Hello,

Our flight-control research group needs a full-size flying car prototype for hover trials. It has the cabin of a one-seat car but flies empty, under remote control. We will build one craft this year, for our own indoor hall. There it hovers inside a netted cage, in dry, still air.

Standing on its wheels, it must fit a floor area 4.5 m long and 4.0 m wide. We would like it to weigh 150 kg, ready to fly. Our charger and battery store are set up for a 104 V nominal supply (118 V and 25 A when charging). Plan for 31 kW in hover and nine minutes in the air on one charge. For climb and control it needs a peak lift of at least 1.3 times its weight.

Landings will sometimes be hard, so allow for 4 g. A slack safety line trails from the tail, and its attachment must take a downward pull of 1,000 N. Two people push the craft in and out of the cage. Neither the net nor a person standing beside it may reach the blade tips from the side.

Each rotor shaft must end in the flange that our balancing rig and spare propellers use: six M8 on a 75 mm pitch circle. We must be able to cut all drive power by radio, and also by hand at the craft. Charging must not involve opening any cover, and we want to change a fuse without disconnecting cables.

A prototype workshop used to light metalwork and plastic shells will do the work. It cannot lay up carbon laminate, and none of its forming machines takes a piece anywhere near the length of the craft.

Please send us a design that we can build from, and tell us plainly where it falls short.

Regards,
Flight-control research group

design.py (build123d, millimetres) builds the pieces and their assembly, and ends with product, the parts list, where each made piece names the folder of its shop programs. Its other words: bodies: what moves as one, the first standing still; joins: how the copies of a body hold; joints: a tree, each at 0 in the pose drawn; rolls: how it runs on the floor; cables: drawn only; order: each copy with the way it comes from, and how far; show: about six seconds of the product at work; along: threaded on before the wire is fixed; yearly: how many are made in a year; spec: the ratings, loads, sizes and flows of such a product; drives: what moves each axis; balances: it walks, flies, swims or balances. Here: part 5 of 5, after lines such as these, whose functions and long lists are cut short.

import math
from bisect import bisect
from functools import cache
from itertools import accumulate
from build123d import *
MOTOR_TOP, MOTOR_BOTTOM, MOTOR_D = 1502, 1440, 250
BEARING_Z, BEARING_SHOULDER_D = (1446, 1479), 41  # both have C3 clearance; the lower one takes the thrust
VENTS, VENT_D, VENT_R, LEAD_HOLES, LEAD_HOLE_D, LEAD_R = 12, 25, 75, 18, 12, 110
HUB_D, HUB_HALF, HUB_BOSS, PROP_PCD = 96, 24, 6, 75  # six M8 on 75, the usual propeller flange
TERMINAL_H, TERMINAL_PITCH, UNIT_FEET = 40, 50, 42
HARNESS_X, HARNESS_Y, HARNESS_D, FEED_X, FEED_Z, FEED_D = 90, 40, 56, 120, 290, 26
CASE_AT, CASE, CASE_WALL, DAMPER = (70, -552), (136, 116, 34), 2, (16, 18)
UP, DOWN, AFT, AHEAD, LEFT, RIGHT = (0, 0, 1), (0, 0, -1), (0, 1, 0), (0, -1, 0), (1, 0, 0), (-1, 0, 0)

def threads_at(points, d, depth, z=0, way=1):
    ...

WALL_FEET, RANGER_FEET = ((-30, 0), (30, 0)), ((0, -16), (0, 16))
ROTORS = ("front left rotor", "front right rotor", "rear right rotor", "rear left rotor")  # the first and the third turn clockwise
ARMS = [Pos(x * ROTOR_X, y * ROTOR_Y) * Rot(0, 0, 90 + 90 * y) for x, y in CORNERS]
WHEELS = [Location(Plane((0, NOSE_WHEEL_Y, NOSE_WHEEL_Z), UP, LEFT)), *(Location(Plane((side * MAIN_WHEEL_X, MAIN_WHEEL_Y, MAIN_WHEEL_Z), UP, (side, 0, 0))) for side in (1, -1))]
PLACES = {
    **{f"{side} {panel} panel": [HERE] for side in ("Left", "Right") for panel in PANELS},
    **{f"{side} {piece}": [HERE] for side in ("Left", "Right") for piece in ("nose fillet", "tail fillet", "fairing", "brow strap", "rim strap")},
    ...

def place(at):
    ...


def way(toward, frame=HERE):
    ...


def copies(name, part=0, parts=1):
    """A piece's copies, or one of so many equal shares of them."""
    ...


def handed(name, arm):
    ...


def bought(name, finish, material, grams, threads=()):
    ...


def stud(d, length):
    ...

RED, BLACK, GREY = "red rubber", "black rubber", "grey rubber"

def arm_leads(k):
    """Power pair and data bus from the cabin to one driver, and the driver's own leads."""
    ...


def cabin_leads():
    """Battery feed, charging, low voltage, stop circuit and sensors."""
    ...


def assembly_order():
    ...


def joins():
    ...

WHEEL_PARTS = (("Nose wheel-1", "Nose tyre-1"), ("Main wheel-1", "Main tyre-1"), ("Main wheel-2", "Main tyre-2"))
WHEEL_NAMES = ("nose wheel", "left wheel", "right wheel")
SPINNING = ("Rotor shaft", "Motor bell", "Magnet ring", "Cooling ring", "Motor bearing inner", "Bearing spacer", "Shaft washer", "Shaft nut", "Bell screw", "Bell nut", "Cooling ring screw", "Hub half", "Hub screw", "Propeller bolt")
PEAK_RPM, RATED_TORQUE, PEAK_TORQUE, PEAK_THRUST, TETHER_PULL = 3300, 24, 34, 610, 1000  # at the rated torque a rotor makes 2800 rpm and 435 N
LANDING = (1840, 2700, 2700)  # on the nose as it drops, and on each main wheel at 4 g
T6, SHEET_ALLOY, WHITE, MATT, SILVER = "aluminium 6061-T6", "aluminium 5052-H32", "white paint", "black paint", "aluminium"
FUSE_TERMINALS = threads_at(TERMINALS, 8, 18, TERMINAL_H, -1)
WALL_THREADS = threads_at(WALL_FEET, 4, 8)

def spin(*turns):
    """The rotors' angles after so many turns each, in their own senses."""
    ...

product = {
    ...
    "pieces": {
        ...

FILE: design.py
        "Branch fuse": bought("fuse 175 A 150 V DC in its holder", "black plastic", "PBT-GF30", 90, FUSE_TERMINALS),
        "Main fuse": bought("fuse 600 A 150 V DC in its holder", "black plastic", "PBT-GF30", 130, FUSE_TERMINALS),
        "Contactor": bought("DC contactor 600 A 200 V, coil 12 V", "black plastic", "PBT-GF30", 430, FUSE_TERMINALS),
        "Current sensor": bought("Hall-effect current sensor 750 A, isolated, 5 V", "black plastic", "PBT-GF30", 110, FUSE_TERMINALS),
        "Insulator": bought("busbar insulator M8, 40 high", "red plastic", "bakelite", 35, stud(5, 10) + threads_at([(0, 0)], 8, 18, TERMINAL_H, -1)),
        "Service disconnect": bought("battery isolator switch 600 A 150 V DC", "red plastic", "PBT-GF30", 320, WALL_THREADS),
        "Charge socket": bought("finger-safe charge socket 150 V DC 30 A with pilot contact", "orange plastic", "PBT-GF30", 90, WALL_THREADS),
        "Master switch": bought("two-pole switch 12 V 10 A", "black plastic", "PBT-GF30", 60, WALL_THREADS),
        "Arming key": bought("key switch 12 V 5 A", "black plastic", "PBT-GF30", 70, WALL_THREADS),
        "Precharge unit": bought("precharge relay with 47 ohm resistor and contactor delay, 12 V", "black plastic", "PBT-GF30", 110, WALL_THREADS),
        "Converter": bought("isolated DC-DC converter 100 V to 12 V 100 W with fused output, remote input and backup charger", SILVER, T6, 190, WALL_THREADS),
        "Backup battery": bought("lithium backup battery 12 V 2 Ah with protection and thermistor", "blue plastic", "ABS", 200, WALL_THREADS),
        "Stop receiver": bought("radio stop switch 12 V 5 A with hand knob and aerial", "yellow plastic", "ABS", 90, WALL_THREADS),
        "Tail stop": bought("latching emergency stop switch 12 V 5 A with a 16 mm shank and a 40 mm knob", "red plastic", "PBT-GF30", 40),
        "Harness grommet": bought(f"cable grommet for a {HARNESS_D} mm hole", BLACK, "rubber EPDM", 7),
        "Feed grommet": bought(f"cable grommet for a {FEED_D} mm hole", BLACK, "rubber EPDM", 3),
        "Lead grommet": bought(f"cable grommet for a {LEAD_HOLE_D} mm hole", BLACK, "silicone", 1),
        "Case grommet": bought("split multi-cable grommet for a 68 x 17 mm port", BLACK, "rubber EPDM", 7),
        "Cable clip": bought("bonded cable tie mount 28 x 28 with its tie", "black plastic", "PA6", 4),
        "Damper": bought("hollow silicone vibration damper 16 x 18, 1 N/mm, M4 stud and M4 thread", BLACK, "silicone", 4, stud(4, 6) + threads_at([(0, 0)], 4, 7, DAMPER[1], -1)),
        "Antenna": bought("GNSS receiver and compass on a mast, 5 V", "light grey plastic", "ASA", 90, threads_at([(0, 0)], 5, 10)),
        "Radio": bought("telemetry radio 5 V 2 W", "black plastic", "ABS", 80, WALL_THREADS),
        "Range finder": bought("laser range finder 5 V 1 W", "black plastic", "ABS", 25, threads_at(RANGER_FEET, 3, 8))},

    "bodies": {"frame": ["Keel-1"],
               **{rotor: [*(copy for name in SPINNING for copy in copies(name, k, 4)), *handed("Blade", k)] for k, rotor in enumerate(ROTORS)},
               **{wheel: [*WHEEL_PARTS[k], *copies("Wheel bearing outer", k, 3)] for k, wheel in enumerate(WHEEL_NAMES)}},
    "joins": joins(),
    "joints": [*({"name": rotor, "type": "hinge", "on": "frame", "moves": rotor, "at": place((arm * Pos(0, 0, BEARING_Z[1])).position), "axis": way(UP)} for rotor, arm in zip(ROTORS, ARMS)),
               *({"name": wheel, "type": "hinge", "on": "frame", "moves": wheel, "at": place(frame.position), "axis": way(LEFT)} for wheel, frame in zip(WHEEL_NAMES, WHEELS))],
    "drives": [{"joint": rotor, "by": [f"Stator-{k + 1}", f"Magnet ring-{k + 1}"], "rated": RATED_TORQUE, "peak": PEAK_TORQUE, "speed": 6 * PEAK_RPM, "brake": False} for k, rotor in enumerate(ROTORS)],
    "balances": True,  # it flies; on the ground it is pushed by hand
    "rolls": {"along": [0, -1, 0], "wheels": [[wheel, parts[1]] for wheel, parts in zip(WHEEL_NAMES, WHEEL_PARTS)]},
    # Main rail: four modules in series, 104 V, 300 A in hover, 540 A at peak. Plus: 95 mm2 cable, service disconnect, main fuse, link bar, contactor, plus bar,
    #   four 175 A branch fuses, 35 mm2 aluminium cables to the four bridges (135 A peak each). Minus: the same cables, minus bar, current sensor, 95 mm2 cable.
    #   Each thin lead leaves a plus bar through a fuse on its terminal. Resistors on the driver boards bleed the links under 60 V in 7 s.
    # Charging, 118 V 25 A: the socket beside the service disconnect, 6 mm2 leads, a 32 A fuse on the link bar, and the minus bar. The contactor stays open.
    # Motors: three 16 mm2 phase leads from each bridge to its stator. The stator's thermistor and the bridge's ribbon (gates, shunts, link, temperature) plug into the driver board. There are no brakes or encoders.
    # 12 V rail, 8 A: converter behind the main fuse, held up by the backup battery; the master switch opens the battery's lead and the converter's remote input.
    #   It feeds the flight board and, through a 2 A fuse for each data cable (12 V and CAN), the driver boards and their fans. Each driver isolates both from its bridge.
    #   A data cable has a five-way plug at the flight board, where its shield is grounded, and meets a TVS array at the driver; the 5 V leads have four-way plugs.
    # 5 V rail, 1 A: from the flight board to the antenna, the radio, the range finder, the current sensor and the cell monitors' CAN port, one lead each.
    #   The monitors report each cell's voltage and temperature to the flight board, which calls for a landing; they cut nothing.
    # Stop circuit: 12 V, radio stop switch, tail stop, arming key, precharge unit, contactor coil. Any of the three switches drops the contactor and cuts all four drives.
    #   The tail stop's two leads are laced to the power pairs under the roof frame, and taped under the rear roof.
    # The main rail floats: neither pole touches the frame or the 12 V rail. Plugs, the lugs of the phase leads and the disconnect, and the lacing between the clips are not drawn
    "cables": [*(cable for k in range(4) for cable in arm_leads(k)), *cabin_leads()],
    "order": assembly_order(),
    "show": [{"move": {"roll": 600}, "seconds": 1.5}, {"move": spin(1, 1, 1, 1), "seconds": 1.2}, {"move": spin(7, 7, 7, 7), "seconds": 1.8, "steady": True},
             {"move": spin(14, 12, 14, 12), "seconds": 1.5, "steady": True}],
    "spec": {"size": [3900, 3700, None], "grams": 150000, "volts": 104, "watts": 31000, "run_hours": 0.15, "mates": [["Rotor shaft-1", f"PCD {PROP_PCD}"]],
             "loads": [*({"on": f"Motor mount-{k + 1}", "newtons": PEAK_THRUST, "way": way(UP), "at": place((arm * Pos(0, 0, MOTOR_TOP)).position)} for k, arm in enumerate(ARMS)),
                       *({"on": axle, "newtons": newtons, "way": way(UP), "at": place(frame.position)} for axle, newtons, frame in zip(("Nose axle-1", *copies("Stub axle")), LANDING, WHEELS)),
                       {"on": "Tether eye-1", "newtons": TETHER_PULL, "way": way(DOWN), "at": place(PLACES["Tether eye"][0].position)}]}}
